Hand-over after the customer visit: ward guide robot

The customer equips hospitals. They load their own ward software and place the machines on wards. They want a wheeled guide robot without arms: it leads patients to a room, answers questions by touch and carries video calls. Volume is 150 a year.

**Getting about**
- At most 600 mm wide and 650 mm long on the floor, 1,850 mm high and 70 kg. It must turn round within an 800 mm circle.
- At least 0.7 m/s on vinyl floors, 1:12 ramps and door sills up to 13 mm. It must notice a stairhead in time to stop.
- It must not tip on a 10 degree slope, whichever way it faces.
- Six hours at an average of 120 W. It charges at the customer's dock, whose two sprung contacts lie on the centre line, 62 and 86 mm above the floor, and give 29.2 V and 8 A.

**With patients and staff**
- A touch picture of at least 10 inches, all of it between 900 and 1,400 mm high.
- A call picture of at least 15 inches, its centre between 1,300 and 1,650 mm high. With the robot standing still, it must face people up to 50 degrees to either side and 20 degrees up or down.
- A finger caught by a moving screen may feel 140 N at most.
- Staff must be able to stop it by hand, and to push it away with a flat battery.
- It is wiped with disinfectant daily. No cable may show.

**Service**
- The software runs on a mini-ITX computer. The customer's technicians work on site with hand tools.

We build it as a normal small-series machine maker: our own machining, sheet work, welding, printing and assembly, with outside suppliers for castings, mouldings, formed plastics, gears, springs, coatings and electronics.

**Design reasoning**

**What the ward asks of the machine**

I plan for 55 kg and size the drives for the 70 kg limit. On a 1:12 ramp with 2% rolling resistance, the pull is 70 × 9.81 × (0.083 + 0.02) = 71 N. The other hard cases are a 13 mm sill under one wheel, a 10 degree slope under a tall body, and a patient's finger near a moving screen.

**Standing tall on an uneven floor**

1. **The drive wheels sit at mid-length.** With the axle 200 mm further back, the front corners would sweep a circle of about 1,030 mm. In the middle they sweep 680 mm. Two driven wheels on a 400 mm track steer the robot, and four 75 mm swivel castors hold it up.

2. **The chassis rests on three pivots.** Six wheels on a rigid chassis would let a sill under one castor unload a drive wheel. Sprung drive wheels between four fixed castors would still rock, and would take load off the castors that keep the body upright.
   - Each drive wheel therefore shares a rocking arm with a front castor. The wheel is 100 mm behind the pivot and the castor's swivel 108 mm ahead.
   - The rear castors share a third rocker across the robot. A 13 mm sill turns it by 13 / 322 rad = 2.3 degrees; its buffers meet at 3.5.
   - About a third of the weight rests on the drive wheels, so the ramp needs a friction of at least 0.103 / 0.33 = 0.31. Climbing forward shifts weight to the rear castors and asks for more.

3. **Each drive wheel has a 60 W brushless gearmotor.** The ramp asks 71 / 2 × 0.075 = 2.7 N m per wheel, against 3.5 N m rated. At 100 rpm a 150 mm tyre runs at 0.79 m/s. The axle turns in two 6002 bearings in the arm, so the gearbox carries no wheel load. At 100 N the wheel's 25.5 mm overhang bends the 15 mm axle to 2,550 / 331 = 8 MPa.

**A frame that leaves room for the battery**

4. **A 5 mm steel plate and two aluminium rails carry everything.** One central column would stand where the battery belongs. Two 40 x 40 rails, 200 mm apart, leave 160 mm between them for a 150 mm wide pack on the chassis plate. Gussets stiffen their feet.

5. **The battery holds 25.6 V × 30 Ah = 768 Wh.** That is 6.4 hours at 120 W. Two nickel-plated brass bars at the back meet the dock at 62 and 86 mm.

**Two screens at two heights**

6. **The touchscreen is a 12.1 inch unit leaning back 35 degrees.** Its picture runs from 1,092 to 1,242 mm high. It is screwed to a sheet frame on the rails, so a push on the glass doesn't load the cover.

7. **The 17 inch call monitor pans on a hollow shaft.** Two 6806 bearings carry it, and four cables pass through the 20 mm bore. A 100:1 gearmotor and a 4:1 spur stage give 3,000 / 400 = 7.5 rpm, or 45 degrees/s. The range is 60 degrees each way.

8. **A worm tilts it.** A spur drive would need a brake, because the head, estimated at 3.3 kg, pulls with about 2.8 N m when tilted 25 degrees forward. A single-start worm on a 14 mm pitch diameter has a lead angle of only 4 degrees and holds by itself. Through it the motor could give the head 4 N m rated, of which the slip hub passes 2, and 23 × 40 = 920:1 gives 20 degrees/s.

9. **A slip hub and a spring protect fingers.** The hub gives at 2 N m. A 3.5 mm torsion spring of 5.25 turns gives 206,000 × 3.5⁴ / (64 × 24 × 5.25) = 3,830 N mm/rad, or 0.067 N m a degree. It carries the head with 0.9 N m to spare at full forward tilt and 1.3 at full backward tilt, so the hub has at least 0.7 N m left to move it. At the lower edge of the head's plate, 52 mm from the axis, a finger then feels 3.3 / 0.052 = 63 N. The monitor's lower edge comes close to the neck cover at full forward tilt, and behind it a finger can be squeezed as near as 10 mm below the axis. Higher up, the neck cover is round about that axis, so the gap of about 7 mm doesn't close. At 10 mm the finger feels (2 - 0.9) / 0.01 = 110 N; a hub set to 5 N m would press with 410 N. The limit of 140 N is reached at 0.01 × 140 + 0.9 = 2.3 N m, so every hub must be checked to slip below that, from rest too.

**Seeing, stopping and being pushed**

10. **A laser scanner looks out through a gap above the base.** Sonars face front and back. Four cliff sensors see the floor 242 mm ahead of the castors; I estimate 175 mm to stop from 0.8 m/s. Even without reaction time, that asks a friction of 0.8² / (2 × 9.81 × 0.175 × 0.33) = 0.56.

11. **The stop button drops two relays in series.** Either one cuts the drives, and the wheel brakes fall in. A second button frees the brakes while it is held. It has its own 27 V battery, so it also works with a flat pack.

**Keeping the cables inside**

12. **Leads climb between the rails through a rubber comb.** Drive leads drop through the chassis close to the arms' pivot axis, where they move least. Most leads end in keyed plugs. On the neck board, supply, bus, motors and encoders each have their own kind of header.

**Making 150 a year**

- Large covers: 3 mm ABS, vacuum formed, routed and painted. Injection moulds this large don't suit 150 sets. The shapes need draft and open recesses.
- Neck covers and the joining strips in the chest: sintered PA12, because they have bosses and undercuts.
- Brackets, decks and plates: laser-cut steel or aluminium, bent where needed, with clinch nuts where a thread needs depth.
- Arms, forks and yoke: milled 6061. Bearing seats that must line up are bored in line.
- Rails and rear rocker: sawn stock, drilled in jigs.
- Axles, shafts, hubs and spacers: turned. Gears are hobbed, and the worm's flanks are hardened.
- Bought: gearmotors, castors, bearings, worm wheel, slip hub, screens, computer, sensors, battery and drivers.

**Building it from the floor up**

1. Bolt rails, gussets, two forks, contact block, battery tray and stop to the chassis plate.
2. Hang both drive arms from below, then the rear rocker, built on the bench with its fork.
3. Lower the deck cover over the rails. Push the scanner up from below.
4. Lower the electronics deck with its boards and cliff sensors; fit the computer, bulkhead, upper skirt, collar and chest tub.
5. Bolt on the pan unit and the touchscreen's frame, then the chest cover.
6. Fit the tilt unit, neck covers, monitor and head covers.
7. Screw on the front skirt, lift the battery in from behind, over the deck cover, and lower it onto its tray; then close the rear skirt, base covers and hatches.

For service, the scanner drops out below, and the neck board and the fan lie behind hatches. Once the rear skirt and the battery's strap are off, the battery is lifted over the deck cover's edge and comes out backward. All of this takes hand tools.

**Check against the brief**

| Target | Verdict |
|---|---|
| 600 x 650 mm on the floor | Met: 545 x 585 over the bumper strips |
| 1,850 mm high | Met: 1,650, or 1,655 with the head tilted slightly back |
| 800 mm turning circle | Met: 680, or about 710 with the head turned and tilted back; the wider base and its foam must stay within 800 too |
| 70 kg | Planned at 55 without the ballast; the parts may add up to nearly 60, which leaves about 10 for it and the other changes. To be weighed |
| 0.7 m/s | Met: 0.79 |
| 1:12 ramp | Met on torque; grip to be tested |
| 13 mm sills | Missed from rest, to be tested at speed. Both front castors square against a sill need 1.16 times their load as pull, more than the tyres can grip from rest. It needs a run-up. Larger castors must go in, and more load on the tyres, both still to be worked out |
| Stairhead | To be tested: 242 mm of sight against an estimated 175 to stop. That stop must first be worked out again with reaction time and the tyres' real grip, and the sensors aimed further ahead if it grows past their sight |
| 10 degree slope | To be tested: it should lean onto a buffer at about 11.5 degrees and tip at about 13.5 at worst |
| Six hours; dock | Dock met: contacts at 62 and 86 mm. Six hours met only with a new pack, at 6.4, and missed once it ages below 720 / 768 = 94% of its capacity. A larger pack must go in; its size and place are still open |
| Touch picture | Met: 12.1 inches, 1,092 to 1,242 mm |
| Call picture | Met: 17 inches, centre at 1,493 mm, 60 and 25 degrees |
| 140 N on a finger | To be tested: with the hub at 2 N m, 63 N calculated at 52 mm from the tilt axis, and 110 N on a finger behind the monitor's lower edge, 10 mm below the axis. Panning gives at most 3 / 0.075 = 40 N at the neck lid's rim |
| Hand stop, pushing when flat | Stop met; the brakes can be freed with a flat pack, but the force to push it through its gearboxes is to be tested |
| Disinfectant, hidden cables | Missed in one place: from behind, the two head leads can be seen in the 16 mm gap over the neck hood. A soft rubber apron on the head's back must cover them; how it folds over the hood as the head tilts still has to be worked out. Paint to be tested, and so are the acrylic window and light diffusers, which need another plastic if alcohol crazes them; the vents in head and hatch must not be sprayed |
| Mini-ITX, hand tools | Met: the 186 x 186 mm case holds a 170 x 170 mm board, and four hex socket screws hold it behind the front skirt |

Weak spots:
- A push of about 70 N at the touchscreen may lift the front wheels, and about 45 N from the side leans the robot onto a buffer. A leaning patient could topple it: the castors and pivots must stand wider, within 600 x 650 mm, with ballast on the chassis plate, within 70 kg. Whether that is enough, and how far the cliff sensors then see, has to be worked out.
- Nothing looks level between 0.3 and 1.6 m, so table tops and other overhangs must be in the robot's map. Bed tables move, so a second depth camera must watch this band ahead of the robot; its place, its window and how much of the band it sees still have to be worked out.
- The bumper strips report a touch but have no stopping travel. Deep foam strips that still report a touch must replace them, within 600 x 650 mm and without holding the charging bars off the dock, and the sonars must slow the robot near people enough to stop within the foam.
- With the head fully back, its cover leaves 25 mm over the neck, but the plate further in leaves only 16 mm. Between the head's arms, its lower edge must be cut back until a finger has 25 mm there too.
- With the hub at 2 N m, a push of about 3 N at the monitor's top edge tips the head back. The encoder on the tilt pin reads it, and the motor brings the head back. Whether a sill's jolt also makes it nod is to be tested.

The model that follows doesn't have these changes yet. The wider stance, the larger castors and the foam share the 55 x 65 mm still free on the floor. They may not all fit, so they must be laid out together first. No robot should go to a ward before all the changes are made and the open tests passed.

design.py (build123d, millimetres) builds the pieces and their assembly, and ends with product, the parts list, where each made piece names the folder of its shop programs. Its other words: bodies: what moves as one, the first standing still; joins: how the copies of a body hold; joints: a tree, each at 0 in the pose drawn; stops: copies that meet at the end of a range; couples: gears, screws, belts and cables; rolls: how it runs on the floor; springs: their two ends; cables: drawn only; order: each copy with the way it comes from, and how far; show: about six seconds of the product at work; along: threaded on before the wire is fixed; yearly: how many are made in a year; spec: the ratings, loads, sizes and flows of such a product; drives: what moves each axis. Part 1 of 4:

FILE: design.py
"""Hospital guide robot: a differential drive base, a column in formed covers, a chest touchscreen and a pan and tilt monitor."""

import math
from bisect import bisect
from functools import cache
from itertools import accumulate

from build123d import *


SIDES = (-1, 1)
UP, DOWN, FRONT, BACK, ACROSS, RIGHTWARD = (0, 0, 1), (0, 0, -1), (0, -1, 0), (0, 1, 0), (1, 0, 0), (-1, 0, 0)
ABOVE, BELOW = (Align.CENTER, Align.CENTER, Align.MIN), (Align.CENTER, Align.CENTER, Align.MAX)
STUD, LEAD_IN, EDGE_BREAK, PRESS, GLUE_GAP = {3: 5, 4: 7, 6: 10}, 0.5, 0.5, 0.02, 0.02  # the seats of the tilt bearings are N7: PRESS under size
PITCH = {3: 0.5, 4: 0.7, 5: 0.8, 6: 1, 8: 1.25, 10: 1.5}
CLINCH = {4: (5.4, 7.9, 2), 6: (8.7, 11, 4)}  # self-clinching nuts: hole, body, height
CLEAR = {3: 3.4, 4: 4.5, 5: 5.5, 6: 6.6, 8: 9}


def sin(angle):
    return math.sin(math.radians(angle))


def cos(angle):
    return math.cos(math.radians(angle))


def tan(angle):
    return math.tan(math.radians(angle))


def grid(across, along, x=0, y=0):
    """The corners of a rectangle about (x, y); two places if one side is 0."""
    return sorted({(x + i * across / 2, y + k * along / 2) for i in SIDES for k in SIDES})


def ring_of(diameter, count=4, start=45, x=0, y=0):
    return [(x + diameter / 2 * cos(start + 360 * k / count), y + diameter / 2 * sin(start + 360 * k / count)) for k in range(count)]


def at(x, y, z, way=UP):
    """A place whose z axis points that way."""
    return Plane((x, y, z), (0, 1, 0) if abs(way[0]) == 1 else (1, 0, 0), way).location


# Covers. Plans are (half width, half length, corner radius).
WALL, TRIM, SEAM_GAP, CROWN = 3, 10, 0.8, 2000
CLEARANCE, BASE_TOP, BASE_PLAN, BASE_EDGE = 25, 120, (269, 289, 120), 10
BASE_OPENING, BUMPER_HIGH, BUMPER_THICK = (228, 248, 55), 14, 4
BASE_BRACKET, BASE_SCREW_Z, BASE_SCREW_PITCH, BASE_FOOT_SCREWS, BASE_DRAFT = (64, 226, 42), (54, 94), 44, grid(472, 40), 2  # bracket: width, x of its toe, z of its lower end
DECK_TOP, DECK_PLAN, DECK_EDGE = 143, (255, 275, 108), 15
PLINTH_TOP, PLINTH_PLAN, PLINTH_Y, PLINTH_OPENING = 205, (229, 204, 100), 36, (300, 322, 30)
HEM, SKIRT_SEAM, WAIST, SKIRT_DRAFT = 203, 710, 852, 0.03
COLLAR_TOP, COLLAR_PLAN = 880, (146, 117, 72)
WAIST_OPENING, WAIST_SCREWS = (252, 76, 12), grid(160, 145, y=12)
# Rows: height, half width, front, back, fullness of the front and of the back, hollow of the front
SKIRT_ROWS = [(175, 254, -266, 266, 4, 4, 0), (300, 248, -257, 257, 4, 4, 0), (450, 233, -238, 238, 4, 4, 0), (600, 209, -204, 204, 4, 4, 0), (710, 186, -172, 172, 4, 4, 0),
              (800, 165, -142, 142, 4, 4, 0), (838, 156, -128, 128, 4, 4, 0), (849, 151, -123, 123, 4, 4, 0), (WAIST, 142, -114, 114, 4, 4, 0)]
SONAR_Z, SONAR_X, SONAR_PITCH, SONAR_FLOOR, SONAR_RECESS = 244, 64.5, 25, 256, (184, 24, 11)
SONAR_EYES, SONAR_HOLE = [eye for x, _ in grid(2 * SONAR_X, 0) for eye in grid(SONAR_PITCH, 0, x)], 16.5
HATCH_PLANE = Plane((0, 213, 495), (-1, 0, 0), (0, cos(11), sin(11)))
HATCH_RECESS, HATCH_SIZE, HATCH_OPENING, HATCH_Y = (224, 300, 22), (214, 246, 17), (170, 206, 14), -22
HATCH_SCREWS, SWITCH_Y, FAN_SIZE, FAN_HOLES = grid(194, 200, y=HATCH_Y), 126, 80, 71.5
PANEL_HOLE = 22.3  # IEC 60947-5-1 mounting hole for 22 mm buttons and switches

# Chest. Its two shells part in a plane that rises toward the back; their rows lie parallel to it.
FACE_LEAN, PARTING_RISE, CHEST_TOP, CHEST_TAPER = 35, 30, 1305, 0.00016
FACE = Plane((0, -110, 1167), (1, 0, 0), (0, -cos(FACE_LEAN), sin(FACE_LEAN)))
PARTING = Plane((0, -203, 1011), (1, 0, 0), (0, -sin(PARTING_RISE), cos(PARTING_RISE)))
COVER_ROWS = [(-14, 223, -10, 516, 5.5, 5, 12), (0, 222, -9, 515, 5.5, 5, 12), (20, 220, -5, 513, 5.5, 5, 9), (33, 218, 6, 510, 5.5, 5, 4), (45, 216, 30, 504, 5.5, 5, 0), (62, 213, 67, 489, 5.5, 5, 0),
              (100, 207, 149, 426, 5.5, 5, 0), (135, 197, 229, 365, 5, 5, 0), (152, 186, 269, 338, 4.5, 4.5, 0), (161, 170, 291, 324, 4, 4, 0), (164, 152, 300, 316, 3.5, 3.5, 0)]
TUB_ROWS = [(-286, 140, 231, 251, 3.5, 3.5, 0), (-281, 160, 217, 270, 4, 4, 0), (-262, 174, 181, 302, 4, 4, 0), (-220, 185, 108, 349, 4, 4, 0), (-180, 193, 39, 384, 4.2, 4.2, 0), (-160, 198, 16, 399, 4.4, 4.3, 0),
            (-130, 206, 5, 421, 4.7, 4.4, 3), (-60, 219, -4, 471, 5.2, 4.7, 9), (0, 222, -9, 515, 5.5, 5, 12), (14, 223, -10, 525, 5.5, 5, 12)]
DISH_FLOOR, DISH, SURROUND, TOUCH_AREA = 4, (342, 254, 62), (338, 250, 60), (246, 184)
TOUCH_BODY, SCREEN_RIM, GASKET_T = (280, 216, 27), 5, 4
LAP_HIGH, LAP_DEEP, LAP_T, LAP_GAP, LAP_JOINT, LAP_SCREW_V, LAP_SCREW_DROP = 10, 16, 2.2, 0.4, 260, (120, 390), 9
WINDOW_V, WINDOW_FLOOR, WINDOW = 146, 6.5, (44, 13)
SHOULDER_X, SHOULDER_Z, EARS, EAR, EAR_HIGH = 186, 1290, ((100, 0), (146, 72)), (8, 36), 6  # ears: x, and how far ahead of the neck
GRILLE_Z, GRILLE_PITCH, GRILLE_HOLE, GRILLE_ROWS = -106, 7, 3.5, (9, 13, 15, 13, 9)
GRILLE = [((k - (count - 1) / 2) * GRILLE_PITCH, GRILLE_Z + (row - len(GRILLE_ROWS) // 2) * GRILLE_PITCH) for row, count in enumerate(GRILLE_ROWS) for k in range(count)]
NECK_HATCH_PLANE = Plane((0, 223, 1170), (-1, 0, 0), (0, cos(6), -sin(6)))
NECK_HATCH_RECESS, NECK_HATCH, NECK_HATCH_OPENING, NECK_HATCH_T = (246, 146, 17), (238, 138, 13), (200, 112, 24), 2
NECK_HATCH_SCREWS, STOP_V, RELEASE_X, CELL_BOX_X, CELL_BOX, CELL_BOX_HOLES = grid(220, 100), -10, 62, -60, (56, 84, 22), 60

# Chassis and running gear
CHASSIS_Z, CHASSIS_T, CHASSIS_PLAN = 112, 5, (248, 268, 104)
FLOOR = CHASSIS_Z + CHASSIS_T
WHEEL_D, WHEEL_W, RIM_D, TRACK, HUB_WEB = 150, 32, 136, 400, 22
AXLE_Z, AXLE_D, KEY, KEY_LONG, KEY_DEPTH, HUB_HOLE = WHEEL_D / 2, 15, 5, 18, (3, 2.3), 25
# Each drive arm is a rocker, with the wheel behind its pivot and a front castor ahead: the whole weight holds the robot upright, and a third of it grips.
ARM_X, ARM_W, ARM_H, ARM_BOSS, ARM_TOE, ARM_TAIL, PIVOT_Y, ARM_SWING = 141, 40, 34, 58, -142, 64, -100, 5
ARM_MID, HUB_Z = ARM_X + ARM_W / 2, TRACK / 2 - WHEEL_W / 2 - ARM_X
WHEEL_BEARING, WHEEL_BEARING_Z = (15, 32, 9), (3, 29)  # 6002
MOTOR_D, MOTOR_PCD, MOTOR_SHAFT, MOTOR_KEY, MOTOR_LONG, MOTOR_SCREW_SEAT = 42, 44, 8, (3, 5.4, 12), 133, 33
AXLE_COLLAR = 19
KEYWAY_RELIEF = (AXLE_COLLAR / 2, 0, WHEEL_BEARING_Z[0] + MOTOR_KEY[2] + 1.5)
PIVOT_D, BUSH_D, FORK_GAP, FORK_CHEEK, FORK_LONG, FORK_BRIDGE = 12, 14, 42.5, 12, 24, 10
FORK_SCREW_PITCH, FORK_DOWEL_PITCH, BUFFER, NOSE_T, NOSE_BOLTS = 26, 54, (15, 6), 5, (-132, -68)
CASTOR_Y, CASTOR_D, CASTOR_TRAIL, CASTOR_PLATE, CASTOR_HOLES, CASTOR_TOP = 208, 75, 25, 60, 46, AXLE_Z + ARM_H / 2
CASTORS = grid(2 * ARM_MID, 2 * CASTOR_Y)
CASTOR_SCREWS = {way: [p for side in SIDES for p in grid(CASTOR_HOLES, CASTOR_HOLES, side * ARM_MID, way * CASTOR_Y)] for way in SIDES}
# The rear castors ride on a third rocker, across the robot: the chassis rests on three pivots, so all six wheels keep their loads on an uneven floor.
ROCKER_LONG, ROCKER_H, ROCKER_SWING = 190, 30, 3.5
REAR_FORK_SCREWS, FORK_DOWEL_HOLE, FORK_DOWEL_SLOT = grid(0, FORK_SCREW_PITCH, y=CASTOR_Y), 5.1, (7, 5.2)
FORK_SCREWS = [*(p for side in SIDES for p in grid(FORK_SCREW_PITCH, 0, side * ARM_MID, PIVOT_Y)), *REAR_FORK_SCREWS]
FORK_NOTCH, FORK_SCREW_NOTCH = 40, 14  # room for the rear fork in the contact block, and for its screw's head in the battery's tray and strap
NOSE_REACH, TAIL_REACH, ROCKER_REACH = ((CHASSIS_Z - BUFFER[1] - AXLE_Z - (ARM_H / 2 + plate) / cos(swing)) / tan(swing) - BUFFER[0] / 2
                                        for plate, swing in ((NOSE_T, ARM_SWING), (0, ARM_SWING), (NOSE_T, ROCKER_SWING)))  # from pivot to buffer
BUFFERS = [*((side * ARM_MID, y) for side in SIDES for y in (PIVOT_Y - NOSE_REACH, PIVOT_Y + TAIL_REACH)), *grid(2 * ROCKER_REACH, 0, y=CASTOR_Y)]
# The cliff sensors look out under the skirt's hem. They see the floor 242 ahead of the castors and 65 outside them; a stop from 0.8 m/s takes 175.
CLIFFS, CLIFF_HEADING, CLIFF_DIP, CLIFF_BODY, CLIFF_HOLES = grid(218, 372), 26, 45, (22, 16, 18), 30
CLIFF_BRACKET, CLIFF_SEAT, CLIFF_FOOT_SCREWS = (38, 22, 26), 16, grid(0, 24, 15)  # bracket: width, foot, flange
SCANNER_Y, SCANNER_HOLES, SCANNER_HOLE, SCANNER_PLATE = -211, 44, 62, (96, 72, 6)
SCANNER_PLATE_SCREWS = grid(80, 56, y=SCANNER_Y)
CONTACT_Y, CONTACT_Z, CONTACT, CONTACT_SCREWS, CONTACT_SLOT, BLOCK = 281, (62, 86), (70, 10, 10), 44, (50, 50, 12, 17), (80, 52, 58)
CONTACT_THREAD, CONTACT_CORE = 6.5, 7.9  # depths of the M4 thread and of its core hole
BLOCK_SCREWS, BLOCK_WALL, SLEEVE_D, SLEEVE_FLANGE, LUG_T, LUG_REACH = grid(56, 0, y=CONTACT_Y - 42), (10, 16), 8, (12, 3), 1, 10
BATTERY, BATTERY_Y, STRAP_FOOT, STRAP_W, TRAY_WALL = (150, 230, 180), 50, 26, 60, 32
STRAP_SCREWS = grid(36, BATTERY[1] + 38, y=BATTERY_Y)
REAR_CABLE_Y, CHARGE_LEAD_Z = 160, 46  # the charging leads pass under the rear rocker, and rise ahead of it
CABLE_HOLES, CABLE_HOLE, BUMPER_LEAD_Z, BUMPER_LEAD_HOLE = [*grid(120, 0, y=-110), *grid(194, 0, y=REAR_CABLE_Y)], 28, CLEARANCE + BUMPER_HIGH / 2, 8

# Column and what it carries
RAIL, RAIL_X, RAIL_Y, RAIL_LONG, RAIL_LIP, RAIL_THREAD = 40, 100, 20, 1060, 4.3, (24, 20)  # 40 x 40 profile with 8 mm slots
GUSSET_T, GUSSET_LONG, GUSSET_HIGH, GUSSET_HOLES = 3, 150, 150, (50, 130)
GUSSET_SCREWS = grid(2 * RAIL_X + RAIL + 32, 126, y=RAIL_Y)
PILLARS, PILLAR_LONG, PLATE_T = grid(330, 270), 85, 3
TRAY_Z = PLINTH_TOP + PILLAR_LONG
TRAY_TOP, BULKHEAD_Z, WAIST_PLATE_Z = TRAY_Z + PLATE_T, 702, WAIST - WALL - PLATE_T
ANGLE_LEG, ANGLE_DEEP, ANGLE_DROPS, ANGLE_SCREWS = 36, 52, (18, 40), grid(2 * RAIL_X - RAIL - 48, 22, y=RAIL_Y)
SHELF_BOLT_Z = [z - drop for z in (BULKHEAD_Z, WAIST_PLATE_Z) for drop in ANGLE_DROPS]
BRACKET_T, DECK_NOSES, DECK_NOSE, BULKHEAD_GAP, SEAL = 2, grid(210, 472), 30, 1.5, (8, 10, 2.3)
# A rail lies behind each side seam of the skirts, and takes the screws of both.
SEAM_RAIL_W, SEAM_RAIL_R, SEAM_RAIL_CROWN, SEAM_SCREW_Z, SEAM_SCREW_PITCH = 40, 2600, (250.8, 115), (330, 500, 670), 24
SEAM_FOOT, SEAM_FOOT_X, SEAM_FOOT_PITCH, SEAM_TOP_X, SEAM_TOP_END = (18, 72), 218, 56, 160, 150
DRIVER_AT, DRIVER_HOLES, MODULE_AT, MODULE_HOLES, FUSE_AT, FUSE_HOLES = (174, -48), 88, (172, 72), 66, (-106, 90), 56
UNIT_SCREWS = [*grid(2 * DRIVER_AT[0], DRIVER_HOLES, y=DRIVER_AT[1]), *grid(2 * MODULE_AT[0], MODULE_HOLES, y=MODULE_AT[1]), *grid(0, FUSE_HOLES, *FUSE_AT)]
POWER_AT, POWER_BOARD, CONTROL_AT, CONTROL_BOARD, NECK_AT, NECK_BOARD = (-74, -152), (136, 90), (74, -152), (136, 90), (-85, 112), (64, 76)
BOARD_T, BOARD_LIFT, BOARD_MARGIN, BACK_ROW, FRONT_ROW, EARTH_PAD = 1.6, 8, 4.5, 37, -37, (-59, -12)
HEAVY_PINS = {"VH2": (3.96, 1.7, 2), "VH3": (3.96, 1.7, 3), "XT30": (5, 2.7, 2), "XT60": (7.2, 4.5, 2)}  # pitch, hole and pins of the power headers
# Keyed headers on the boards: kind, x, y. In the base, headers of one kind carry the same voltages and signals.
POWER_HEADERS = {"battery": ("XT60", -55, 0), "right drive": ("XT30", -50, BACK_ROW), "left drive": ("XT30", -35, BACK_ROW), "neck": ("VH3", -19, BACK_ROW), "converter": ("VH2", -4, BACK_ROW),
                 "touchscreen": ("XH2", 38, BACK_ROW), "head": ("XH2", 50, BACK_ROW), "stop": ("XH5", -44, FRONT_ROW), "controller": ("XH9", -12, FRONT_ROW),
                 "fan": ("XH2", 22, FRONT_ROW), "amplifier": ("XH2", 33, FRONT_ROW), "scanner": ("XH2", 44, FRONT_ROW)}
CONTROL_HEADERS = {"power": ("XH9", -44, FRONT_ROW), "right light": ("XH2", -22, FRONT_ROW), "left light": ("XH2", -11, FRONT_ROW), "front bumper": ("PH2", 34, FRONT_ROW), "rear bumper": ("PH2", 61, 22),
                   "neck": ("XH3", -52, BACK_ROW), "right drive": ("XH3", -38, BACK_ROW), "left drive": ("XH3", -24, BACK_ROW), "computer": ("PH3", -6, BACK_ROW),
                   "front sonars": ("XH4", 14, BACK_ROW), "cliff sensors": ("XH4", 31, BACK_ROW), "rear sensors": ("XH4", 48, BACK_ROW)}
# On the neck board, supply, bus, motors and encoders each have a kind of header of their own.
NECK_HEADERS = {"power": ("VH2", -16, -31), "controller": ("XH3", 14, -31), "pan motor": ("XH2", 26, -12), "pan encoder": ("PH3", 25, 4), "tilt motor": ("XH2", -14, 32), "tilt encoder": ("PH3", 12, 32)}
COMPUTER_Z, COMPUTER, COMPUTER_HOLES = 580, (186, 186, 56), 140  # holds a 170 x 170 mini-ITX board
ANTENNAS = grid(200, 0, y=-80)
# The cables that climb the column: x, y, diameter, and the side from which each is pushed into the comb
RISER = {"head video": (-14, -11, 5, FRONT), "camera": (0, -11, 4, FRONT), "touchscreen video": (14, -11, 5, FRONT), "touch": (28, -11, 3.5, FRONT), "right speaker": (-35, 10, 3, (-1, 0, 0)), "left speaker": (35, 10, 3, (1, 0, 0)),
         "neck supply": (-30, 24, 4, (-1, 0, 0)), "neck bus": (30, 24, 3.5, (1, 0, 0)), "stop": (-32, 50, 3.5, BACK), "touchscreen supply": (-14, 50, 4, BACK), "head supply": (6, 50, 4, BACK),
         "right release": (-35, 37, 3, (-1, 0, 0)), "left release": (35, 37, 3, (1, 0, 0))}
COMB = (100, 92, 4)
VESA = 100  # VESA MIS-D 100, four M4
FRAME_T, FRAME_BACK, FRAME_SCREW_Z, TAB_BEND, TAB_LONG = 2, -26, (1095, 1150), 65, 145
STAY_D, STAY_LONG, STAY_FLANGE, STAY_HOLE, STAY_SEAT = 16, 90.7, (22, 2), 16.5, 6
FRAME_V, SPEAKER_X, SPEAKER_V, SPEAKER_HOLES, CAMERA_HOLES = -112, 37, 116, 40, 45

# Neck, inside
PAN_Y, PAN_RANGE, TILT_Y, TILT_Z, TILT_RANGE, OVERRUN = 128, 60, 157, 1356, 25, 3
SHELF_Z, SHELF_T = FLOOR + RAIL_LONG, 8
SHELF_TOP = SHELF_Z + SHELF_T
PAN_BEARING, PAN_BEARING_Z, END_PLAY = (30, 42, 7), (4, 54), 0.3  # 6806
PAN_SPAN = PAN_BEARING_Z[1] - END_PLAY - PAN_BEARING_Z[0] - PAN_BEARING[2]
HOUSING_D, HOUSING_HIGH, HOUSING_SPIGOT, HOUSING_PCD, HOUSING_LIP, REGISTER = 62, 59, 43, 53, 38.5, (46, 2)
PAN_BORE, PAN_SHOULDER, PAN_FLANGE, PAN_PILOT, PAN_PCD, PAN_SPACER, MOTOR_PLATE_T = 20, 33.5, 48, 25, 40, 20, 8
MODULE, PAN_TEETH, PINION_TEETH, WHEEL_TEETH, WORM_PITCH_D, BACKLASH, GEAR_W = 1, 80, 20, 40, 14, 0.1, 8
PAN_CENTRES, WORM_CENTRES = MODULE * (PAN_TEETH + PINION_TEETH) / 2, (MODULE * WHEEL_TEETH + WORM_PITCH_D) / 2
MOTOR_PLATE_Z, PAN_MOTOR_PCD, PAN_MOTOR_PILOT, STOP_R, STOP_PIN = SHELF_TOP + HOUSING_HIGH, 28, 19, 30, 8
PAN_NUT_Z = PAN_BEARING_Z[0] - PAN_SPACER - 4
GEAR_Z, TABLE_D, TABLE_T, READER_AT, READER_HOLES = SHELF_TOP + 80, 128, 8, (36, PAN_Y), 18
TABLE_TOP = GEAR_Z + GEAR_W + TABLE_T
YOKE_W, YOKE_GAP, YOKE_LEG, YOKE_BACK, YOKE_TOP, YOKE_UNDER, YOKE_NOSE = 80, 56, 14, 40, 28, -38, 16
YOKE_SCREWS, YOKE_DOWELS, YOKE_DOWEL_HOLE, TILT_MOTOR_HOLES = grid(68, 0, y=-6), grid(68, 0, y=7), 4.05, 38
TILT_BEARING, WORM_BEARING, WORM_BEARING_Z, WORM_LONG, WORM_NECK = (8, 22, 7), (8, 19, 6), (-35, 18), 24, 11  # F608, 698
PIN_D, ROLL_PIN, HEAD_ARM_X, HEAD_ARM_T, TILT_STOP_X, TILT_STOP_T = 8, 3.5, 74, 10, 17, 9
SLIP_BORE, SLIP_D, SLIP_FLANGE, SLIP_ENDS, WHEEL_D_OUT, WORM_SCREW_Z = 14, 26, 3.5, (-16, 15), 43, WORM_BEARING_Z[0] + 11
CROSS_PINS = (-HEAD_ARM_X - HEAD_ARM_T / 2, SLIP_ENDS[1] - 4, TILT_STOP_X + TILT_STOP_T / 2, HEAD_ARM_X + HEAD_ARM_T / 2)
# The balance spring gives 0.067 N m a degree, at least 0.9 N m more than the head's weight asks at any tilt.
COIL_WIRE, COIL_D, COIL_TURNS, COIL_PITCH, COIL_WOUND, COIL_X, COIL_END, COIL_LEG, COIL_BEND = 3.5, 24, 5.25, 4.5, 30, 44, 83, 34, 6
ANCHOR_D, ANCHOR_AT = 4, (COIL_D / 2 + COIL_WIRE / 2 + 2, -30)
ENCODER_SCREWS = grid(14, 0, y=-20)
NECK_D, NECK_Z, NECK_RIM, NECK_OPENING, NECK_W, NECK_BARREL, NECK_WALL = 150, 1307, 7, 142, 146, 27, 2.5
NECK_SCREWS, NECK_BOSSES, NECK_RIM_TAIL = grid(44, 0, y=0), grid(112, 0, y=-26), 40
HOOD_CORNER = 36  # the hood's rear corners swing inside the chest's ears

# Head
HEIGHT, HEAD, HEAD_Y, BEZEL_T, DISPLAY_AREA = 1650, (382, 314, 9), 105, 19, (338, 270)
HEAD_Z = HEIGHT - HEAD[1] / 2
DISPLAY, DISPLAY_BOX, HEAD_PLATE_Y, HEAD_POST = (358, 292, 13), 136, 37, 15
BEZEL_SCREWS, HEAD_ARM_HOLES, CAMERA_V, LENS_HOLE = [*grid(370, 240), *grid(370, 0)], (62, 112), 150.5, 4.5
# With the head tilted right back, its notch leaves a finger 25 of room over the hood (ISO 13854).
HEAD_BULGE, HEAD_NOTCH, VENT, VENTS = (352, 296, 26), (176, 88), (30, 6), [(14 * k, 92) for k in range(-6, 7)]
HEAD_ARM_FACE = HEAD_Y + HEAD_PLATE_Y + PLATE_T - TILT_Y
HEAD_FRAME = Plane((0, HEAD_Y, HEAD_Z), (-1, 0, 0), BACK)
TILT_FRAME = Plane((0, TILT_Y, TILT_Z), (0, 1, 0), (1, 0, 0))


# Shapes that several pieces share

def bore(d, depth):
    """A hole down from each of the current places."""
    Cylinder(d / 2, depth, align=BELOW, mode=Mode.SUBTRACT)


def seat(d, depth):
    """A reamed or bored hole with a lead-in."""
    bore(d, depth)
    Cone(d / 2, d / 2 + LEAD_IN, LEAD_IN, align=BELOW, mode=Mode.SUBTRACT)


def tapped(d, depth):
    """A blind thread, with its core hole three pitches deeper."""
    bore(d, depth)
    bore(d - PITCH[d], depth + 3 * PITCH[d])


def circles(places, d):
    with Locations(*places):
        Circle(d / 2, mode=Mode.SUBTRACT)


def plan(half_x, half_y, corner, inset=0):
    """A rectangle with crowned sides and round corners."""
    with BuildSketch() as sketch:
        Rectangle(4 * half_x, 4 * half_y)
        for centre in (*grid(2 * (CROWN - half_x), 0), *grid(0, 2 * (CROWN - half_y))):
            with Locations(Location(centre, 45)):
                Circle(CROWN - inset, mode=Mode.INTERSECT)
        fillet(sketch.vertices(), corner - inset)
    return sketch.sketch


def cup(outline, low, top, draft, edge):
    """A drafted block with a round top edge; it starts TRIM under low."""
    with BuildPart() as part:
        extrude(outline.moved(Location((0, 0, low - TRIM))), top - low + TRIM, dir=UP, taper=draft)
        fillet(part.faces().sort_by(Axis.Z)[-1].edges(), edge)
    return part.part


def flare(plane, size, slope, inset, depth=24):
    """A floor with walls that open at that slope, grown by inset. size: (width, height, corner), or the half axes of an oval."""
    with BuildPart() as part:
        for rise in (0, depth):
            grow = inset * tan(slope / 2) + rise / tan(slope)
            with BuildSketch(plane.offset(rise - inset)):
                if len(size) == 3:
                    RectangleRounded(size[0] + 2 * grow, size[1] + 2 * grow, size[2] + grow)
                else:
                    Ellipse(size[0] + grow, size[1] + grow)
        loft(ruled=True)
    return part.part


def girth(z, half, front, back, full_front, full_back, hollow, draft, taper, count=20):
    """Evenly spaced points round one row. Fullness 2 is an ellipse, 6 nearly a rectangle."""
    middle, points = (front + back) / 2, []
    for way, full in ((-1, full_front), (1, full_back)):
        fine = []
        for k in range(361):
            reach = (abs(cos(k / 2)) ** full + abs(sin(k / 2)) ** full) ** (-1 / full)
            across, deep = reach * cos(k / 2), reach * sin(k / 2) * (back - middle)
            y = middle + way * deep + (way < 0) * hollow * max(1 - (across / 0.8) ** 2, 0) ** 2
            fine.append(Vector(-way * across * (half - draft * deep) * (1 - taper * y), y, z))
        run = [0, *accumulate((b - a).length for a, b in zip(fine, fine[1:]))]
        for k in range(count):
            i = bisect(run, s := run[-1] * k / count) - 1
            points.append(fine[i] + (fine[i + 1] - fine[i]) * ((s - run[i]) / (run[i + 1] - run[i])))
    return points


def even(rows, step):
    """Rows at even steps, on curves that pass through the given ones and never overshoot them."""
    steps = [math.hypot(b[0] - a[0], max(abs(v - u) for u, v in zip(a[1:4], b[1:4]))) for a, b in zip(rows, rows[1:])]
    rates = [[(v - u) / h for u, v in zip(a, b)] for a, b, h in zip(rows, rows[1:], steps)]
    slopes = [rates[0], *([2 * p * q / (p + q) if p * q > 0 else 0 for p, q in zip(a, b)] for a, b in zip(rates, rates[1:])), rates[-1]]
    run, out = [0, *accumulate(steps)], []
    count = round(run[-1] / step)
    for i in range(count + 1):
        k = min(bisect(run, s := run[-1] * i / count), len(steps)) - 1
        t, h = (s - run[k]) / steps[k], steps[k]
        out.append([(1 + 2 * t) * (1 - t) ** 2 * a + t * (1 - t) ** 2 * h * p + t * t * (3 - 2 * t) * b + t * t * (t - 1) * h * q for a, b, p, q in zip(rows[k], rows[k + 1], slopes[k], slopes[k + 1])])
    return out


def skin(rows, inset, step, draft=0, taper=0):
    """A smooth solid through the rows, with flat ends; inset moves its whole surface inward."""
    net, wires = [girth(*row, draft, taper) for row in even(rows, step)], []
    count = len(net[0])
    for i, points in enumerate(net):
        below, above = net[max(i - 1, 0)], net[min(i + 1, len(net) - 1)]
        moved = [p + (points[(k + 1) % count] - points[k - 1]).cross(above[k] - below[k]).normalized() * inset for k, p in enumerate(points)]
        if i in (0, len(net) - 1):
            moved = [Vector(p.X, p.Y, points[0].Z + (-inset if i else inset)) for p in moved]
        halves = (moved[:count // 2 + 1], moved[count // 2:] + moved[:1])
        wires.append(Wire([Edge.make_spline(half, parameters=list(range(len(half)))) for half in halves]))
    return Solid.make_loft(wires)


def half_section(outside, inside=None, edge=0.5):
    """Half the section of a turned piece, from steps (diameter, from z, to z); its outer corners are chamfered."""
    inside = inside or [(0, outside[0][1], outside[-1][2])]
    corners = [Vector(d / 2, z) for d, *ends in outside for z in ends] + [Vector(d / 2, z) for d, *ends in inside for z in ends][::-1]
    points = []
    for a, b, c in zip(corners[-1:] + corners, corners, corners[1:] + corners[:1]):
        proud = b.X > 0 and (b - a).cross(c - b).Z > 0 and min((b - a).length, (c - b).length) > 2.2 * edge
        points += [b + (a - b).normalized() * edge, b + (c - b).normalized() * edge] if proud else [b]
    return Plane.XZ * Face(Wire.make_polygon(points))


def folded(points, thickness, plane=Plane.XZ):
    """The section of sheet bent along these mid-plane points, with an inner radius of one thickness."""
    with BuildSketch(plane) as sketch:
        with BuildLine():
            FilletPolyline(*points, radius=1.5 * thickness)
        trace(line_width=thickness)
    return sketch.sketch


def involutes(teeth, root, tip, thickness, angles=(20, 20), turn=0):
    """Involute teeth of that thickness on the pitch circle, the first on the x axis; angles: the pressure angles of their two flanks."""
    pitch = MODULE * teeth / 2

    def flank(r, side, k):
        angle = angles[side > 0]
        roll = math.degrees(math.acos(min(pitch * cos(angle) / r, 1)))
        half = math.degrees(thickness / 2 / pitch + tan(angle) - tan(roll)) - angle + roll
        return Vector(r, 0).rotate(Axis.Z, turn + 360 * k / teeth + side * half)

    start, edges = max(pitch * cos(min(angles)), root), []
    for k in range(teeth):
        for side in SIDES:
            edges.append(Edge.make_three_point_arc(*(flank(r, side, k) for r in (start, (start + tip) / 2, tip))))
            if start > root:
                edges.append(Edge.make_line(flank(root, side, k), flank(start, side, k)))
        edges.append(Edge.make_three_point_arc(*(flank(tip, side, k) for side in (-1, 0, 1))))
        edges.append(Edge.make_line(flank(root, 1, k), flank(root, -1, k + 1)))
    return Wire(edges)


def gear_outline(teeth):
    return Face(involutes(teeth, MODULE * (teeth / 2 - 1.25), MODULE * (teeth / 2 + 1), math.pi * MODULE / 2 - BACKLASH))


def spot_on(solid, start, way):
    """Where a ray first meets the solid: the point and the outward normal."""
    return min(solid.find_intersection_points(Axis(start, way)), key=lambda hit: (hit[0] - Vector(start)).length)


def in_chest(plane):
    """A plane of the robot, in the coordinates of the chest's shells."""
    return Plane(PARTING.location.inverse() * plane.location)


# Vacuum-formed covers. Each form(inset) is the outside at 0 and the forming tool at WALL.

def base_form(inset):
    return cup(plan(*BASE_PLAN, inset), CLEARANCE, BASE_TOP - inset, BASE_DRAFT, BASE_EDGE - inset)


def base_wall(z):
    """The outside of the base cover's flank, at that height."""
    return BASE_PLAN[0] - (z - CLEARANCE + TRIM) * tan(BASE_DRAFT)


def base_screws(end):
    """In the flanks of the front (-1) or rear (1) half."""
    y = end * BASE_SCREW_PITCH / 2
    return [Plane((side * (base_wall(z) - y * y / 2 / CROWN), y, z), z_dir=(side * cos(BASE_DRAFT), y / CROWN, sin(BASE_DRAFT))).location for side in SIDES for z in BASE_SCREW_Z]


def base_half(end):
    """It slides in under the deck cover, from the front (-1) or the back (1)."""
    with BuildPart() as part:
        add(base_form(0))
        add(base_form(WALL), mode=Mode.SUBTRACT)
        split(bisect_by=Plane.XY.offset(CLEARANCE))
        split(bisect_by=Plane((0, end * SEAM_GAP / 2, 0), z_dir=(0, end, 0)))
        with BuildSketch(Plane.XY.offset(BASE_TOP)):
            add(plan(*BASE_OPENING))
        extrude(amount=-2 * WALL, mode=Mode.SUBTRACT)
        with Locations(*base_screws(end)), Locations((0, 0, 1)):
            bore(5, 2 * WALL)
        with Locations(at(0, end * BASE_PLAN[1], BUMPER_LEAD_Z, (0, end, 0))):  # for the bumper's lead and its plug
            bore(BUMPER_LEAD_HOLE, 2 * WALL)
    return part.part


def make_base_cover():
    return base_half(-1)


def make_rear_base_cover():
    with BuildPart() as part:
        add(base_half(1))
        travel, cutter, high, behind = CONTACT_SLOT
        for z in CONTACT_Z:  # slots for the charging contacts
            with BuildSketch(Plane((0, CONTACT_Y + behind, z))):
                SlotCenterToCenter(travel, cutter)
            extrude(amount=high / 2, both=True, mode=Mode.SUBTRACT)
    return part.part


def deck_form(inset):
    with BuildPart() as part:
        add(cup(plan(*DECK_PLAN, inset), BASE_TOP, DECK_TOP - inset, 4, DECK_EDGE - inset))
        with Locations((0, PLINTH_Y)):
            add(cup(plan(*PLINTH_PLAN, inset), DECK_TOP, PLINTH_TOP - inset, 3, 8 - inset))
        level = part.faces().filter_by(Plane.XY).sort_by(Axis.Z)[1]
        fillet(level.inner_wires()[0].edges(), 3 + inset)
    return part.part


def deck_openings():
    """For the column and the scanner."""
    with BuildSketch(Plane((0, PLINTH_Y, PLINTH_TOP))) as column:
        RectangleRounded(*PLINTH_OPENING)
    with BuildSketch(Plane((0, SCANNER_Y, DECK_TOP))) as scanner:
        Circle(SCANNER_HOLE / 2)
    return column.sketch, scanner.sketch


def make_deck_cover():
    with BuildPart() as part:
        add(deck_form(0))
        add(deck_form(WALL), mode=Mode.SUBTRACT)
        split(bisect_by=Plane.XY.offset(BASE_TOP + SEAM_GAP))
        for opening in deck_openings():
            extrude(opening, -2 * WALL, mode=Mode.SUBTRACT)
        with Locations(*[(x, y, PLINTH_TOP) for x, y in PILLARS]):
            bore(CLEAR[6], 2 * WALL)
    return part.part


@cache
def skirt_skin(inset):
    return skin(SKIRT_ROWS, inset, 12, draft=SKIRT_DRAFT)


def sonar_plane(side):
    return Plane(at(0, side * SONAR_FLOOR, SONAR_Z, (0, side, 0)))


def skirt_form(inset, side):
    """The half skirt on the front (-1) or back (1), with its recesses, a little longer than it is trimmed."""
    with BuildPart() as part:
        add(skirt_skin(inset))
        split(bisect_by=Plane((0, 0, SKIRT_SEAM + 4 * TRIM - inset), z_dir=(0, -side * sin(5), -cos(5))))
        split(bisect_by=Plane((0, 0, HEM - 2 * TRIM + inset), z_dir=(0, -side * sin(3), cos(3))))
        split(bisect_by=Plane((0, side * SEAM_GAP / 4, 0), z_dir=(0, side, 0)))
        add(flare(sonar_plane(side), SONAR_RECESS, 30, inset), mode=Mode.SUBTRACT)
        if side > 0:
            add(flare(HATCH_PLANE, HATCH_RECESS, 40, inset, 30), mode=Mode.SUBTRACT)
    return part.part


@cache
def skirt_screws(end):
    """Along both seams of the front (-1) or rear (1) skirt."""
    nuts = [Plane(rail * nut) for rail in SEAM_RAILS for nut in seam_nuts()]
    return [Plane(spot_on(skirt_skin(0), nut.origin, -nut.z_dir)[0] - nut.z_dir * 0.1, z_dir=-nut.z_dir).location for nut in nuts if nut.origin.Y * end > 0]


def half_skirt(side):
    with BuildPart() as part:
        add(skirt_skin(0))
        add(flare(sonar_plane(side), SONAR_RECESS, 30, 0), mode=Mode.SUBTRACT)
        if side > 0:
            add(flare(HATCH_PLANE, HATCH_RECESS, 40, 0, 30), mode=Mode.SUBTRACT)
        with Locations((0, side * (BASE_PLAN[1] + SEAM_GAP / 2), HEM)):
            Box(2 * BASE_PLAN[0], 2 * BASE_PLAN[1], SKIRT_SEAM - SEAM_GAP - HEM, align=ABOVE, mode=Mode.INTERSECT)
        add(skirt_form(WALL, side), mode=Mode.SUBTRACT)
        with Locations(sonar_plane(side)), Locations(*SONAR_EYES):
            bore(SONAR_HOLE, 2 * WALL)
        with Locations(*skirt_screws(side)), Locations((0, 0, 1)):
            bore(5, 2 * WALL)
    return part.part


def make_front_skirt():
    return half_skirt(-1)


def hatch_opening():
    with BuildSketch(HATCH_PLANE) as sketch:
        with Locations((0, HATCH_Y)):
            RectangleRounded(*HATCH_OPENING)
    return sketch.sketch


def make_rear_skirt():
    with BuildPart() as part:
        add(half_skirt(1))
        extrude(hatch_opening(), 2 * WALL, dir=BACK, both=True, mode=Mode.SUBTRACT)
        with Locations(HATCH_PLANE):
            with Locations(*HATCH_SCREWS):
                bore(CLEAR[4], 2 * WALL)
            with Locations((0, SWITCH_Y)):
                bore(PANEL_HOLE, 2 * WALL)
    return part.part


def waist_opening(z):
    with BuildSketch(Plane((0, RAIL_Y, z))) as sketch:
        RectangleRounded(*WAIST_OPENING)
    return sketch.sketch


def make_upper_skirt():
    with BuildPart() as part:
        add(skirt_skin(0))
        split(bisect_by=Plane.XY.offset(SKIRT_SEAM))
        add(skirt_skin(WALL), mode=Mode.SUBTRACT)
        extrude(waist_opening(WAIST), -2 * WALL, mode=Mode.SUBTRACT)
        with Locations(*[(x, y, WAIST) for x, y in WAIST_SCREWS]):
            bore(CLEAR[6], 2 * WALL)
    return part.part


def collar_form(inset):
    return cup(plan(*COLLAR_PLAN, inset), WAIST, COLLAR_TOP - inset, 3, 6 - inset)


def make_waist_collar():
    with BuildPart() as part:
        add(collar_form(0))
        add(collar_form(WALL), mode=Mode.SUBTRACT)
        split(bisect_by=Plane.XY.offset(WAIST + SEAM_GAP))
        extrude(waist_opening(COLLAR_TOP), -2 * WALL, mode=Mode.SUBTRACT)
        with Locations(*[(x, y, COLLAR_TOP) for x, y in WAIST_SCREWS]):
            bore(CLEAR[6], 2 * WALL)
    return part.part


@cache
def tub_form(inset):
    with BuildPart() as part:
        add(skin(TUB_ROWS, inset, 12, taper=CHEST_TAPER))
        split(bisect_by=in_chest(Plane.XY.offset(COLLAR_TOP + inset)))
        add(flare(in_chest(NECK_HATCH_PLANE), NECK_HATCH_RECESS, 28, inset, 16), mode=Mode.SUBTRACT)
    return part.part


def tub_openings():
    """For the column, and behind the neck's hatch."""
    with BuildSketch(in_chest(NECK_HATCH_PLANE)) as hatch:
        RectangleRounded(*NECK_HATCH_OPENING)
    return waist_opening(COLLAR_TOP).moved(PARTING.location.inverse()), hatch.sketch


@cache
def lap_screws():
    """In the tub's flanks, just under its rim."""
    spots = [spot_on(tub_form(0), (side * 400, v, -LAP_SCREW_DROP), (-side, 0, 0)) for side in SIDES for v in LAP_SCREW_V]
    return [Plane(point, z_dir=normal).location for point, normal in spots]


def stay_holes():
    return [in_chest(Plane(stay * Pos(0, 0, STAY_LONG))).location for stay in STAYS]


def make_chest_tub():
    with BuildPart() as part:
        add(tub_form(0))
        split(bisect_by=Plane.XY.offset(-SEAM_GAP / 2), keep=Keep.BOTTOM)
        add(tub_form(WALL), mode=Mode.SUBTRACT)
        for opening in tub_openings():
            extrude(opening, 3 * WALL, dir=UP, both=True, mode=Mode.SUBTRACT)
        with Locations(in_chest(Plane.XY.offset(COLLAR_TOP + 2 * WALL))), Locations(*WAIST_SCREWS):
            bore(CLEAR[6], 3 * WALL)
        with Locations(in_chest(NECK_HATCH_PLANE)), Locations(*NECK_HATCH_SCREWS):
            bore(CLEAR[4], 2 * WALL)
        with Locations(*lap_screws()), Locations((0, 0, 1)):
            bore(CLEAR[4], 2 * WALL)
        with Locations(*stay_holes()):
            bore(STAY_HOLE, 2 * WALL)
        with Locations(Plane.XZ), Locations(*GRILLE):
            bore(GRILLE_HOLE, 20)
    return part.part


@cache
def cover_form(inset):
    with BuildPart() as part:
        add(skin(COVER_ROWS, inset, 10, taper=CHEST_TAPER))
        split(bisect_by=in_chest(Plane.XY.offset(CHEST_TOP - inset)), keep=Keep.BOTTOM)
        for side in SIDES:
            for x, ahead in EARS:
                add(flare(in_chest(Plane(at(side * x, PAN_Y - ahead, CHEST_TOP + EAR_HIGH, DOWN))), EAR, 30, -inset, 8))
            add(flare(in_chest(Plane((side * (SHOULDER_X + 40), PAN_Y, SHOULDER_Z))), (80, 400, 10), 38, inset), mode=Mode.SUBTRACT)
        add(flare(in_chest(FACE.offset(DISH_FLOOR)), DISH, 27, inset, 16), mode=Mode.SUBTRACT)
        add(flare(in_chest(Plane(FACE.location * Pos(0, WINDOW_V, WINDOW_FLOOR))), (WINDOW[0] + 1, WINDOW[1] + 1), 16, inset, 9), mode=Mode.SUBTRACT)
    return part.part


def cover_openings():
    """For the touchscreen, the camera and the neck."""
    with BuildSketch(in_chest(FACE.offset(DISH_FLOOR))) as screen:
        RectangleRounded(TOUCH_BODY[0] + 4, TOUCH_BODY[1] + 6, 6)
    with BuildSketch(in_chest(FACE.offset(WINDOW_FLOOR))) as camera:
        with Locations((0, WINDOW_V)):
            SlotOverall(62, 14)
    with BuildSketch(in_chest(Plane((0, PAN_Y, CHEST_TOP)))) as neck:
        Circle(NECK_OPENING / 2)
    return screen.sketch, camera.sketch, neck.sketch


def make_chest_cover():
    with BuildPart() as part:
        add(cover_form(0))
        split(bisect_by=Plane.XY.offset(SEAM_GAP / 2))
        add(cover_form(WALL), mode=Mode.SUBTRACT)
        for opening in cover_openings():
            extrude(opening, 3 * WALL, dir=UP, both=True, mode=Mode.SUBTRACT)
    return part.part


@cache
def lap_ring():
    """A band that is bonded inside the chest cover's rim and reaches down into the tub, with a boss for each screw."""
    slab = lambda low, high: Pos(0, LAP_JOINT, low) * Box(800, 800, high - low, align=ABOVE, mode=Mode.PRIVATE)
    with BuildPart() as upper:
        add(skin(COVER_ROWS, WALL + 0.1, 10, taper=CHEST_TAPER))
        add(slab(0, LAP_HIGH), mode=Mode.INTERSECT)
        add(skin(COVER_ROWS, WALL + 2 * LAP_T, 10, taper=CHEST_TAPER), mode=Mode.SUBTRACT)
    with BuildPart() as part:
        add(tub_form(WALL + LAP_GAP))
        add(slab(-LAP_DEEP, 0), mode=Mode.INTERSECT)
        add(tub_form(WALL + LAP_GAP + LAP_T), mode=Mode.SUBTRACT)
        add(upper.part)
        with Locations(*lap_screws()), Locations((0, 0, -WALL - 0.1)):
            Cylinder(5, 8, align=BELOW)
            bore(5, 8)
    return part.part


def chest_lap(side, end):
    """A quarter of the band, which the sintering machine has room for."""
    with BuildPart() as part:
        add(lap_ring())
        split(bisect_by=Plane((side * 0.2, 0, 0), z_dir=(side, 0, 0)))
        split(bisect_by=Plane((0, LAP_JOINT + end * 0.2, 0), z_dir=(0, end, 0)))
    return part.part


def make_front_right_lap():
    return chest_lap(-1, -1)


def make_rear_right_lap():
    return chest_lap(-1, 1)


def make_front_left_lap():
    return chest_lap(1, -1)


def make_rear_left_lap():
    return chest_lap(1, 1)


def head_back_form(inset):
    """The bulge of the head's back on its flange; z runs backward from the bezel."""
    width, height, corner = HEAD_BULGE
    with BuildPart() as part:
        with BuildSketch(mode=Mode.PRIVATE) as outline:
            RectangleRounded(width + 8 - 2 * inset, height + 8 - 2 * inset, corner + 4 - inset)
        add(cup(outline.sketch, 0, HEAD_PLATE_Y + PLATE_T + HEAD_POST + WALL - BEZEL_T - inset, 22, 14 - inset))
        with Locations((0, 0, WALL - inset)):
            Box(HEAD[0] + 2 * TRIM, HEAD[1] + 2 * TRIM, 2 * TRIM, align=BELOW)
    return part.part


def head_back_outline():
    with BuildSketch() as sketch:
        RectangleRounded(*HEAD)
        with Locations((0, -HEAD[1] / 2)):
            RectangleRounded(HEAD_NOTCH[0], 2 * HEAD_NOTCH[1], 8, mode=Mode.SUBTRACT)
    return sketch.sketch


def make_head_back():
    with BuildPart() as part:
        extrude(head_back_outline(), 50)
        add(head_back_form(0), mode=Mode.INTERSECT)
        add(head_back_form(WALL), mode=Mode.SUBTRACT)
        with BuildSketch():
            with Locations(*BEZEL_SCREWS):
                Circle(CLEAR[3] / 2)
            with GridLocations(VESA, VESA, 2, 2):
                Circle(CLEAR[4] / 2)
            with Locations(*VENTS):
                SlotOverall(*VENT, rotation=90)
        extrude(amount=50, mode=Mode.SUBTRACT)
    return part.part


# Routed, cut and sintered covers

def make_head_bezel():
    """z runs backward from its face."""
    with BuildPart() as part:
        with BuildSketch():
            RectangleRounded(*HEAD)
        extrude(amount=BEZEL_T)
        fillet(part.faces().sort_by(Axis.Z)[0].edges(), 3)
        with BuildSketch():
            RectangleRounded(DISPLAY_AREA[0] + 1, DISPLAY_AREA[1] + 1, 2.5)  # round corners
        extrude(amount=WALL, mode=Mode.SUBTRACT)
        with BuildSketch(Plane.XY.offset(WALL)) as pocket:
            Rectangle(DISPLAY[0] + 1, DISPLAY[1] + 1)
            with Locations((0, CAMERA_V - 4)):
                Rectangle(46, 16)
            fillet(pocket.vertices(), 3.5)
        extrude(amount=BEZEL_T, mode=Mode.SUBTRACT)
        with Locations((0, CAMERA_V, WALL)):
            bore(LENS_HOLE, WALL)
        with Locations(*[(x, y, BEZEL_T) for x, y in BEZEL_SCREWS]):
            bore(4, 7.5)
    return part.part


def make_screen_surround():
    with BuildPart() as part:
        with BuildSketch():
            RectangleRounded(*SURROUND)
            RectangleRounded(TOUCH_AREA[0] + 2 * SCREEN_RIM + 2, TOUCH_AREA[1] + 2 * SCREEN_RIM + 2, 4, mode=Mode.SUBTRACT)
        extrude(amount=WALL)
    return part.part


def make_screen_gasket():
    """The dark rim of the touchscreen. The surround squeezes it on the screen's frame."""
    with BuildPart() as part:
        with BuildSketch():
            RectangleRounded(TOUCH_BODY[0] - 4, TOUCH_BODY[1] - 4, 4)
            RectangleRounded(TOUCH_AREA[0] + 2, TOUCH_AREA[1] + 2, 2, mode=Mode.SUBTRACT)
        extrude(amount=GASKET_T)
    return part.part


def make_sensor_window():
    with BuildPart() as part:
        with BuildSketch():
            Ellipse(*WINDOW)
            circles(grid(52, 0), 2.5)  # for the microphones
        extrude(amount=WALL)
    return part.part


def make_service_hatch():
    with BuildPart() as part:
        with BuildSketch():
            with Locations((0, HATCH_Y)):
                RectangleRounded(*HATCH_SIZE)
            circles([*HATCH_SCREWS, *grid(FAN_HOLES, FAN_HOLES)], CLEAR[4])
            for row in range(-5, 6):  # too narrow for a finger
                with Locations((0, 7 * row)):
                    SlotOverall(76 - 2 * row * row, 4, mode=Mode.SUBTRACT)
        extrude(amount=WALL)
    return part.part


def make_neck_hatch():
    """It carries the stop button and the brake release with its cells, and opens on the neck's board and plugs."""
    with BuildPart() as part:
        with BuildSketch():
            RectangleRounded(*NECK_HATCH)
            circles([*NECK_HATCH_SCREWS, *grid(0, CELL_BOX_HOLES, CELL_BOX_X)], CLEAR[4])
            circles([(0, STOP_V), (RELEASE_X, STOP_V)], PANEL_HOLE)
        extrude(amount=NECK_HATCH_T)
    return part.part


def make_light_diffuser():
    """The left half of the roof over the scanner's gap; the right is the same piece turned over."""
    with BuildPart() as part:
        with BuildSketch() as sketch:
            add(plan(243, 255, 122))
            with Locations((0.5, -70)):
                Rectangle(300, 300, align=(Align.MIN, Align.MAX), mode=Mode.INTERSECT)
            with Locations((0, -44)):
                RectangleRounded(2 * 184, 2 * 102, 14, mode=Mode.SUBTRACT)
            with Locations(Location(CLIFFS[2], CLIFF_HEADING - 90)), Locations((TRAY_Z - PLINTH_TOP - 20, 0)):  # the cliff sensor looks through it
                RectangleRounded(50, CLIFF_HOLES, 4, mode=Mode.SUBTRACT)
        extrude(amount=WALL / 2, both=True)
    return part.part

def neck_form(inset):
    """The neck's turning lid and the hood over the yoke, about the tilt axis."""
    low = NECK_Z - TILT_Z
    with BuildPart() as part:
        with BuildSketch(Plane.YZ) as side:
            Circle(NECK_BARREL - inset)
            with Locations((inset - YOKE_LEG - 3, low + NECK_RIM - NECK_WALL - 2 * inset)):
                Rectangle(YOKE_LEG + YOKE_BACK + 3 + NECK_WALL - 2 * inset, -low - NECK_RIM + NECK_WALL + 2 * inset, align=Align.MIN)
            with Locations((inset - NECK_WALL - 1, 0)):
                Rectangle(YOKE_BACK + 2 * NECK_WALL + 1 - 2 * inset, YOKE_TOP + 6 - inset, align=Align.MIN)
            fillet(side.vertices().group_by(Axis.Y)[-1], 6 - inset)
        extrude(amount=NECK_W / 2 - inset, both=True)
        with BuildSketch():
            with Locations((0, YOKE_BACK + NECK_WALL - 60)):
                RectangleRounded(NECK_W + 1 - 2 * inset, 121 - 2 * inset, HOOD_CORNER - inset)
        extrude(amount=-low + 10, both=True, mode=Mode.INTERSECT)
        with Locations((0, PAN_Y - TILT_Y, low - inset)):
            Cylinder(NECK_D / 2 - inset, NECK_RIM, align=ABOVE)
    return part.part


def neck_half(keep):
    with BuildPart() as rear_bosses:  # they end in the hood's wall
        with Locations(Plane.XZ), Locations(*NECK_BOSSES):
            Cylinder(5.5, YOKE_BACK - 1, align=BELOW)
        add(neck_form(NECK_WALL / 2), mode=Mode.INTERSECT)
    with BuildPart() as part:
        add(neck_form(0))
        add(neck_form(NECK_WALL), mode=Mode.SUBTRACT)
        with BuildSketch(Plane((0, -YOKE_LEG, NECK_Z - TILT_Z))):  # under the hood, the lid's rim ends square and at its full thickness
            Rectangle(NECK_D, NECK_D, align=(Align.CENTER, Align.MIN))
            Rectangle(NECK_RIM_TAIL, NECK_D, align=(Align.CENTER, Align.MIN), mode=Mode.SUBTRACT)
        extrude(amount=NECK_RIM - NECK_WALL, mode=Mode.SUBTRACT)
        with BuildSketch(Plane.XZ):
            with Locations(*NECK_BOSSES):
                Circle(5.5)
        extrude(amount=YOKE_LEG + 1)
        add(rear_bosses.part)
        with Locations(Plane.YZ):
            Cylinder(6.5, 2 * NECK_W, mode=Mode.SUBTRACT)
            Cylinder(COIL_D / 2 + 4, NECK_W, align=ABOVE, mode=Mode.SUBTRACT)  # for the balance spring's leg
        split(bisect_by=Plane.XZ, keep=keep)
    return part.part


def make_neck_front():
    with BuildPart() as part:
        add(neck_half(Keep.TOP))
        with Locations(*[at(x, 0, z, BACK) for x, z in NECK_BOSSES]):
            bore(4, 9)
        with Locations((-12, -14, NECK_BARREL - 5)):  # way for the head's cables
            Box(20, 36, 30, mode=Mode.SUBTRACT)
    return part.part


def make_neck_back():
    with BuildPart() as part:
        add(neck_half(Keep.BOTTOM))
        with Locations(*[at(x, YOKE_BACK + NECK_WALL, z, BACK) for x, z in NECK_SCREWS]):
            bore(CLEAR[4], 2 * NECK_WALL)
        with Locations(*[at(x, YOKE_BACK + NECK_WALL, z, BACK) for x, z in NECK_BOSSES]):
            bore(CLEAR[3], YOKE_BACK + NECK_WALL)
            bore(7, YOKE_BACK + NECK_WALL - 3)
    return part.part


# Chassis and running gear

def board_holes(size, x=0, y=0):
    return grid(size[0] - 2 * BOARD_MARGIN, size[1] - 2 * BOARD_MARGIN, x, y)


def make_chassis_plate():
    with BuildPart() as part:
        with BuildSketch(Plane.XY.offset(CHASSIS_Z)):
            add(plan(*CHASSIS_PLAN))
            with Locations(*grid(TRACK + 2, 0)):
                RectangleRounded(WHEEL_W + 6, WHEEL_D, 4, mode=Mode.SUBTRACT)
            with Locations(*grid(2 * ARM_MID, 0)):
                RectangleRounded(ARM_W + 26, 44, 4, mode=Mode.SUBTRACT)
            with Locations((0, SCANNER_Y + 6)):  # the scanner drops out through it
                RectangleRounded(62, 74, 8, mode=Mode.SUBTRACT)
            circles(CABLE_HOLES, CABLE_HOLE)
            circles(grid(2 * RAIL_X, 0, y=RAIL_Y), CLEAR[8])
            circles(BLOCK_SCREWS, CLEAR[6])
            circles(PILLARS, 6)
            circles([*GUSSET_SCREWS, *STRAP_SCREWS], 5)
            circles([*BASE_FOOT_SCREWS, *SCANNER_PLATE_SCREWS, *BUFFERS], 4)
            circles(FORK_SCREWS, CLEAR[6])
            for side in SIDES:
                circles([(side * (ARM_MID + FORK_DOWEL_PITCH / 2), PIVOT_Y)], FORK_DOWEL_HOLE)
                with Locations((side * (ARM_MID - FORK_DOWEL_PITCH / 2), PIVOT_Y)):
                    SlotOverall(*FORK_DOWEL_SLOT, mode=Mode.SUBTRACT)
            circles([(0, CASTOR_Y + FORK_DOWEL_PITCH / 2)], FORK_DOWEL_HOLE)
            with Locations((0, CASTOR_Y - FORK_DOWEL_PITCH / 2)):
                SlotOverall(*FORK_DOWEL_SLOT, rotation=90, mode=Mode.SUBTRACT)
        extrude(amount=CHASSIS_T)
    return part.part


def make_scanner_plate():
    with BuildPart() as part:
        with BuildSketch(Plane.XY.offset(CHASSIS_Z - PLATE_T)):
            with Locations((0, SCANNER_Y)):
                RectangleRounded(*SCANNER_PLATE)
            circles([*SCANNER_PLATE_SCREWS, *grid(SCANNER_HOLES, SCANNER_HOLES, y=SCANNER_Y)], CLEAR[4])
        extrude(amount=PLATE_T)
    return part.part


def base_leg():
    """The face of the base bracket's leg, whose edges lie on the inside of the covers; z = 0 of the robot is its origin."""
    return Plane((base_wall(0) - WALL - BASE_BRACKET[0] ** 2 / 8 / CROWN, 0, 0), BACK, (cos(BASE_DRAFT), 0, sin(BASE_DRAFT)))


def base_bracket_holes():
    leg = base_leg()
    return [Plane(leg.from_local_coords((*tuple(leg.to_local_coords(screw.position))[:2], 0)), z_dir=leg.z_dir).location for end in SIDES for screw in base_screws(end)[2:]]


def make_base_bracket():
    """It hangs under the chassis plate, and holds both halves of the base cover at their seam."""
    (width, toe, low), t = BASE_BRACKET, GUSSET_T
    middle = lambda z: (base_leg().origin.X - t / 2 / cos(BASE_DRAFT) - z * tan(BASE_DRAFT), z)
    with BuildPart() as part:
        extrude(folded([(toe, CHASSIS_Z - t / 2), middle(CHASSIS_Z - t / 2), middle(low)], t), width / 2, both=True)
        with Locations(*[(x, y, CHASSIS_Z) for x, y in BASE_FOOT_SCREWS[2:]]):
            bore(CLEAR[4], t)
        with Locations(*base_bracket_holes()):
            bore(4, t)
    return part.part


def make_drive_arm():
    """z runs along the axle, from the motor's face toward the wheel. It is the same above and below, and serves both sides."""
    with BuildPart() as part:
        with BuildSketch() as sketch:
            with Locations(((ARM_TOE + ARM_TAIL) / 2, 0)):
                Rectangle(ARM_TAIL - ARM_TOE, ARM_H)
            Circle(ARM_BOSS / 2)
            fillet([v for v in sketch.vertices() if abs(v.X) < ARM_BOSS], 10)
            fillet([v for v in sketch.vertices() if v.X in (ARM_TOE, ARM_TAIL)], 2)
            circles(ring_of(MOTOR_PCD), CLEAR[4])
            circles([(0, 0)], 27)
        extrude(amount=ARM_W)
        chamfer([edge for face in part.faces().filter_by(Plane.XY) for edge in face.outer_wire().edges()], EDGE_BREAK)
        with Locations(at(0, 0, 0, DOWN)):
            seat(WHEEL_BEARING[1], WHEEL_BEARING_Z[1] + WHEEL_BEARING[2])  # H7: the outer rings slide in, and the motor's pilot shuts them in
        with Locations(at(PIVOT_Y, 0, 0, DOWN), at(PIVOT_Y, 0, ARM_W)):
            seat(BUSH_D, ARM_W)
        with Locations((0, 0, ARM_W)), Locations(*ring_of(MOTOR_PCD)):
            bore(8, ARM_W - MOTOR_SCREW_SEAT)
        with Locations(*[at(y, ARM_H / 2, ARM_W / 2, BACK) for y in NOSE_BOLTS]):
            bore(CLEAR[6], ARM_H)
    return part.part


def make_nose_plate():
    """It lies on the drive arm, passes through the fork and carries a front castor; x = 0 is the arm's middle. Two more carry the castors of the rear rocker."""
    with BuildPart() as part:
        with BuildSketch() as sketch:
            half, neck = CASTOR_PLATE / 2, ARM_W / 2 - 1
            edge = [(half, -CASTOR_Y - half), (half, NOSE_BOLTS[0]), (neck, PIVOT_Y - FORK_LONG / 2 - 3), (neck, NOSE_BOLTS[1] + 14)]
            Polygon(*edge, *[(-x, y) for x, y in edge[::-1]], align=None)
            fillet(sketch.vertices(), 6)
            circles(grid(CASTOR_HOLES, CASTOR_HOLES, y=-CASTOR_Y), 5)
            circles([(0, y) for y in NOSE_BOLTS], 6)
        extrude(amount=NOSE_T)
    return part.part


def make_rear_rocker():
    """About its pivot, y along it. A nose plate lies on each end."""
    with BuildPart() as part:
        with Locations((0, 0, ARM_H / 2)):
            Box(ROCKER_LONG, ARM_W, ROCKER_H, align=BELOW)
            with Locations(*[(side * (ARM_MID - CASTOR_Y - y), 0) for side in SIDES for y in NOSE_BOLTS]):
                bore(CLEAR[6], ROCKER_H)
        with Locations(*[at(0, end * ARM_W / 2, 0, (0, end, 0)) for end in SIDES]):
            seat(BUSH_D, ARM_W)
    return part.part
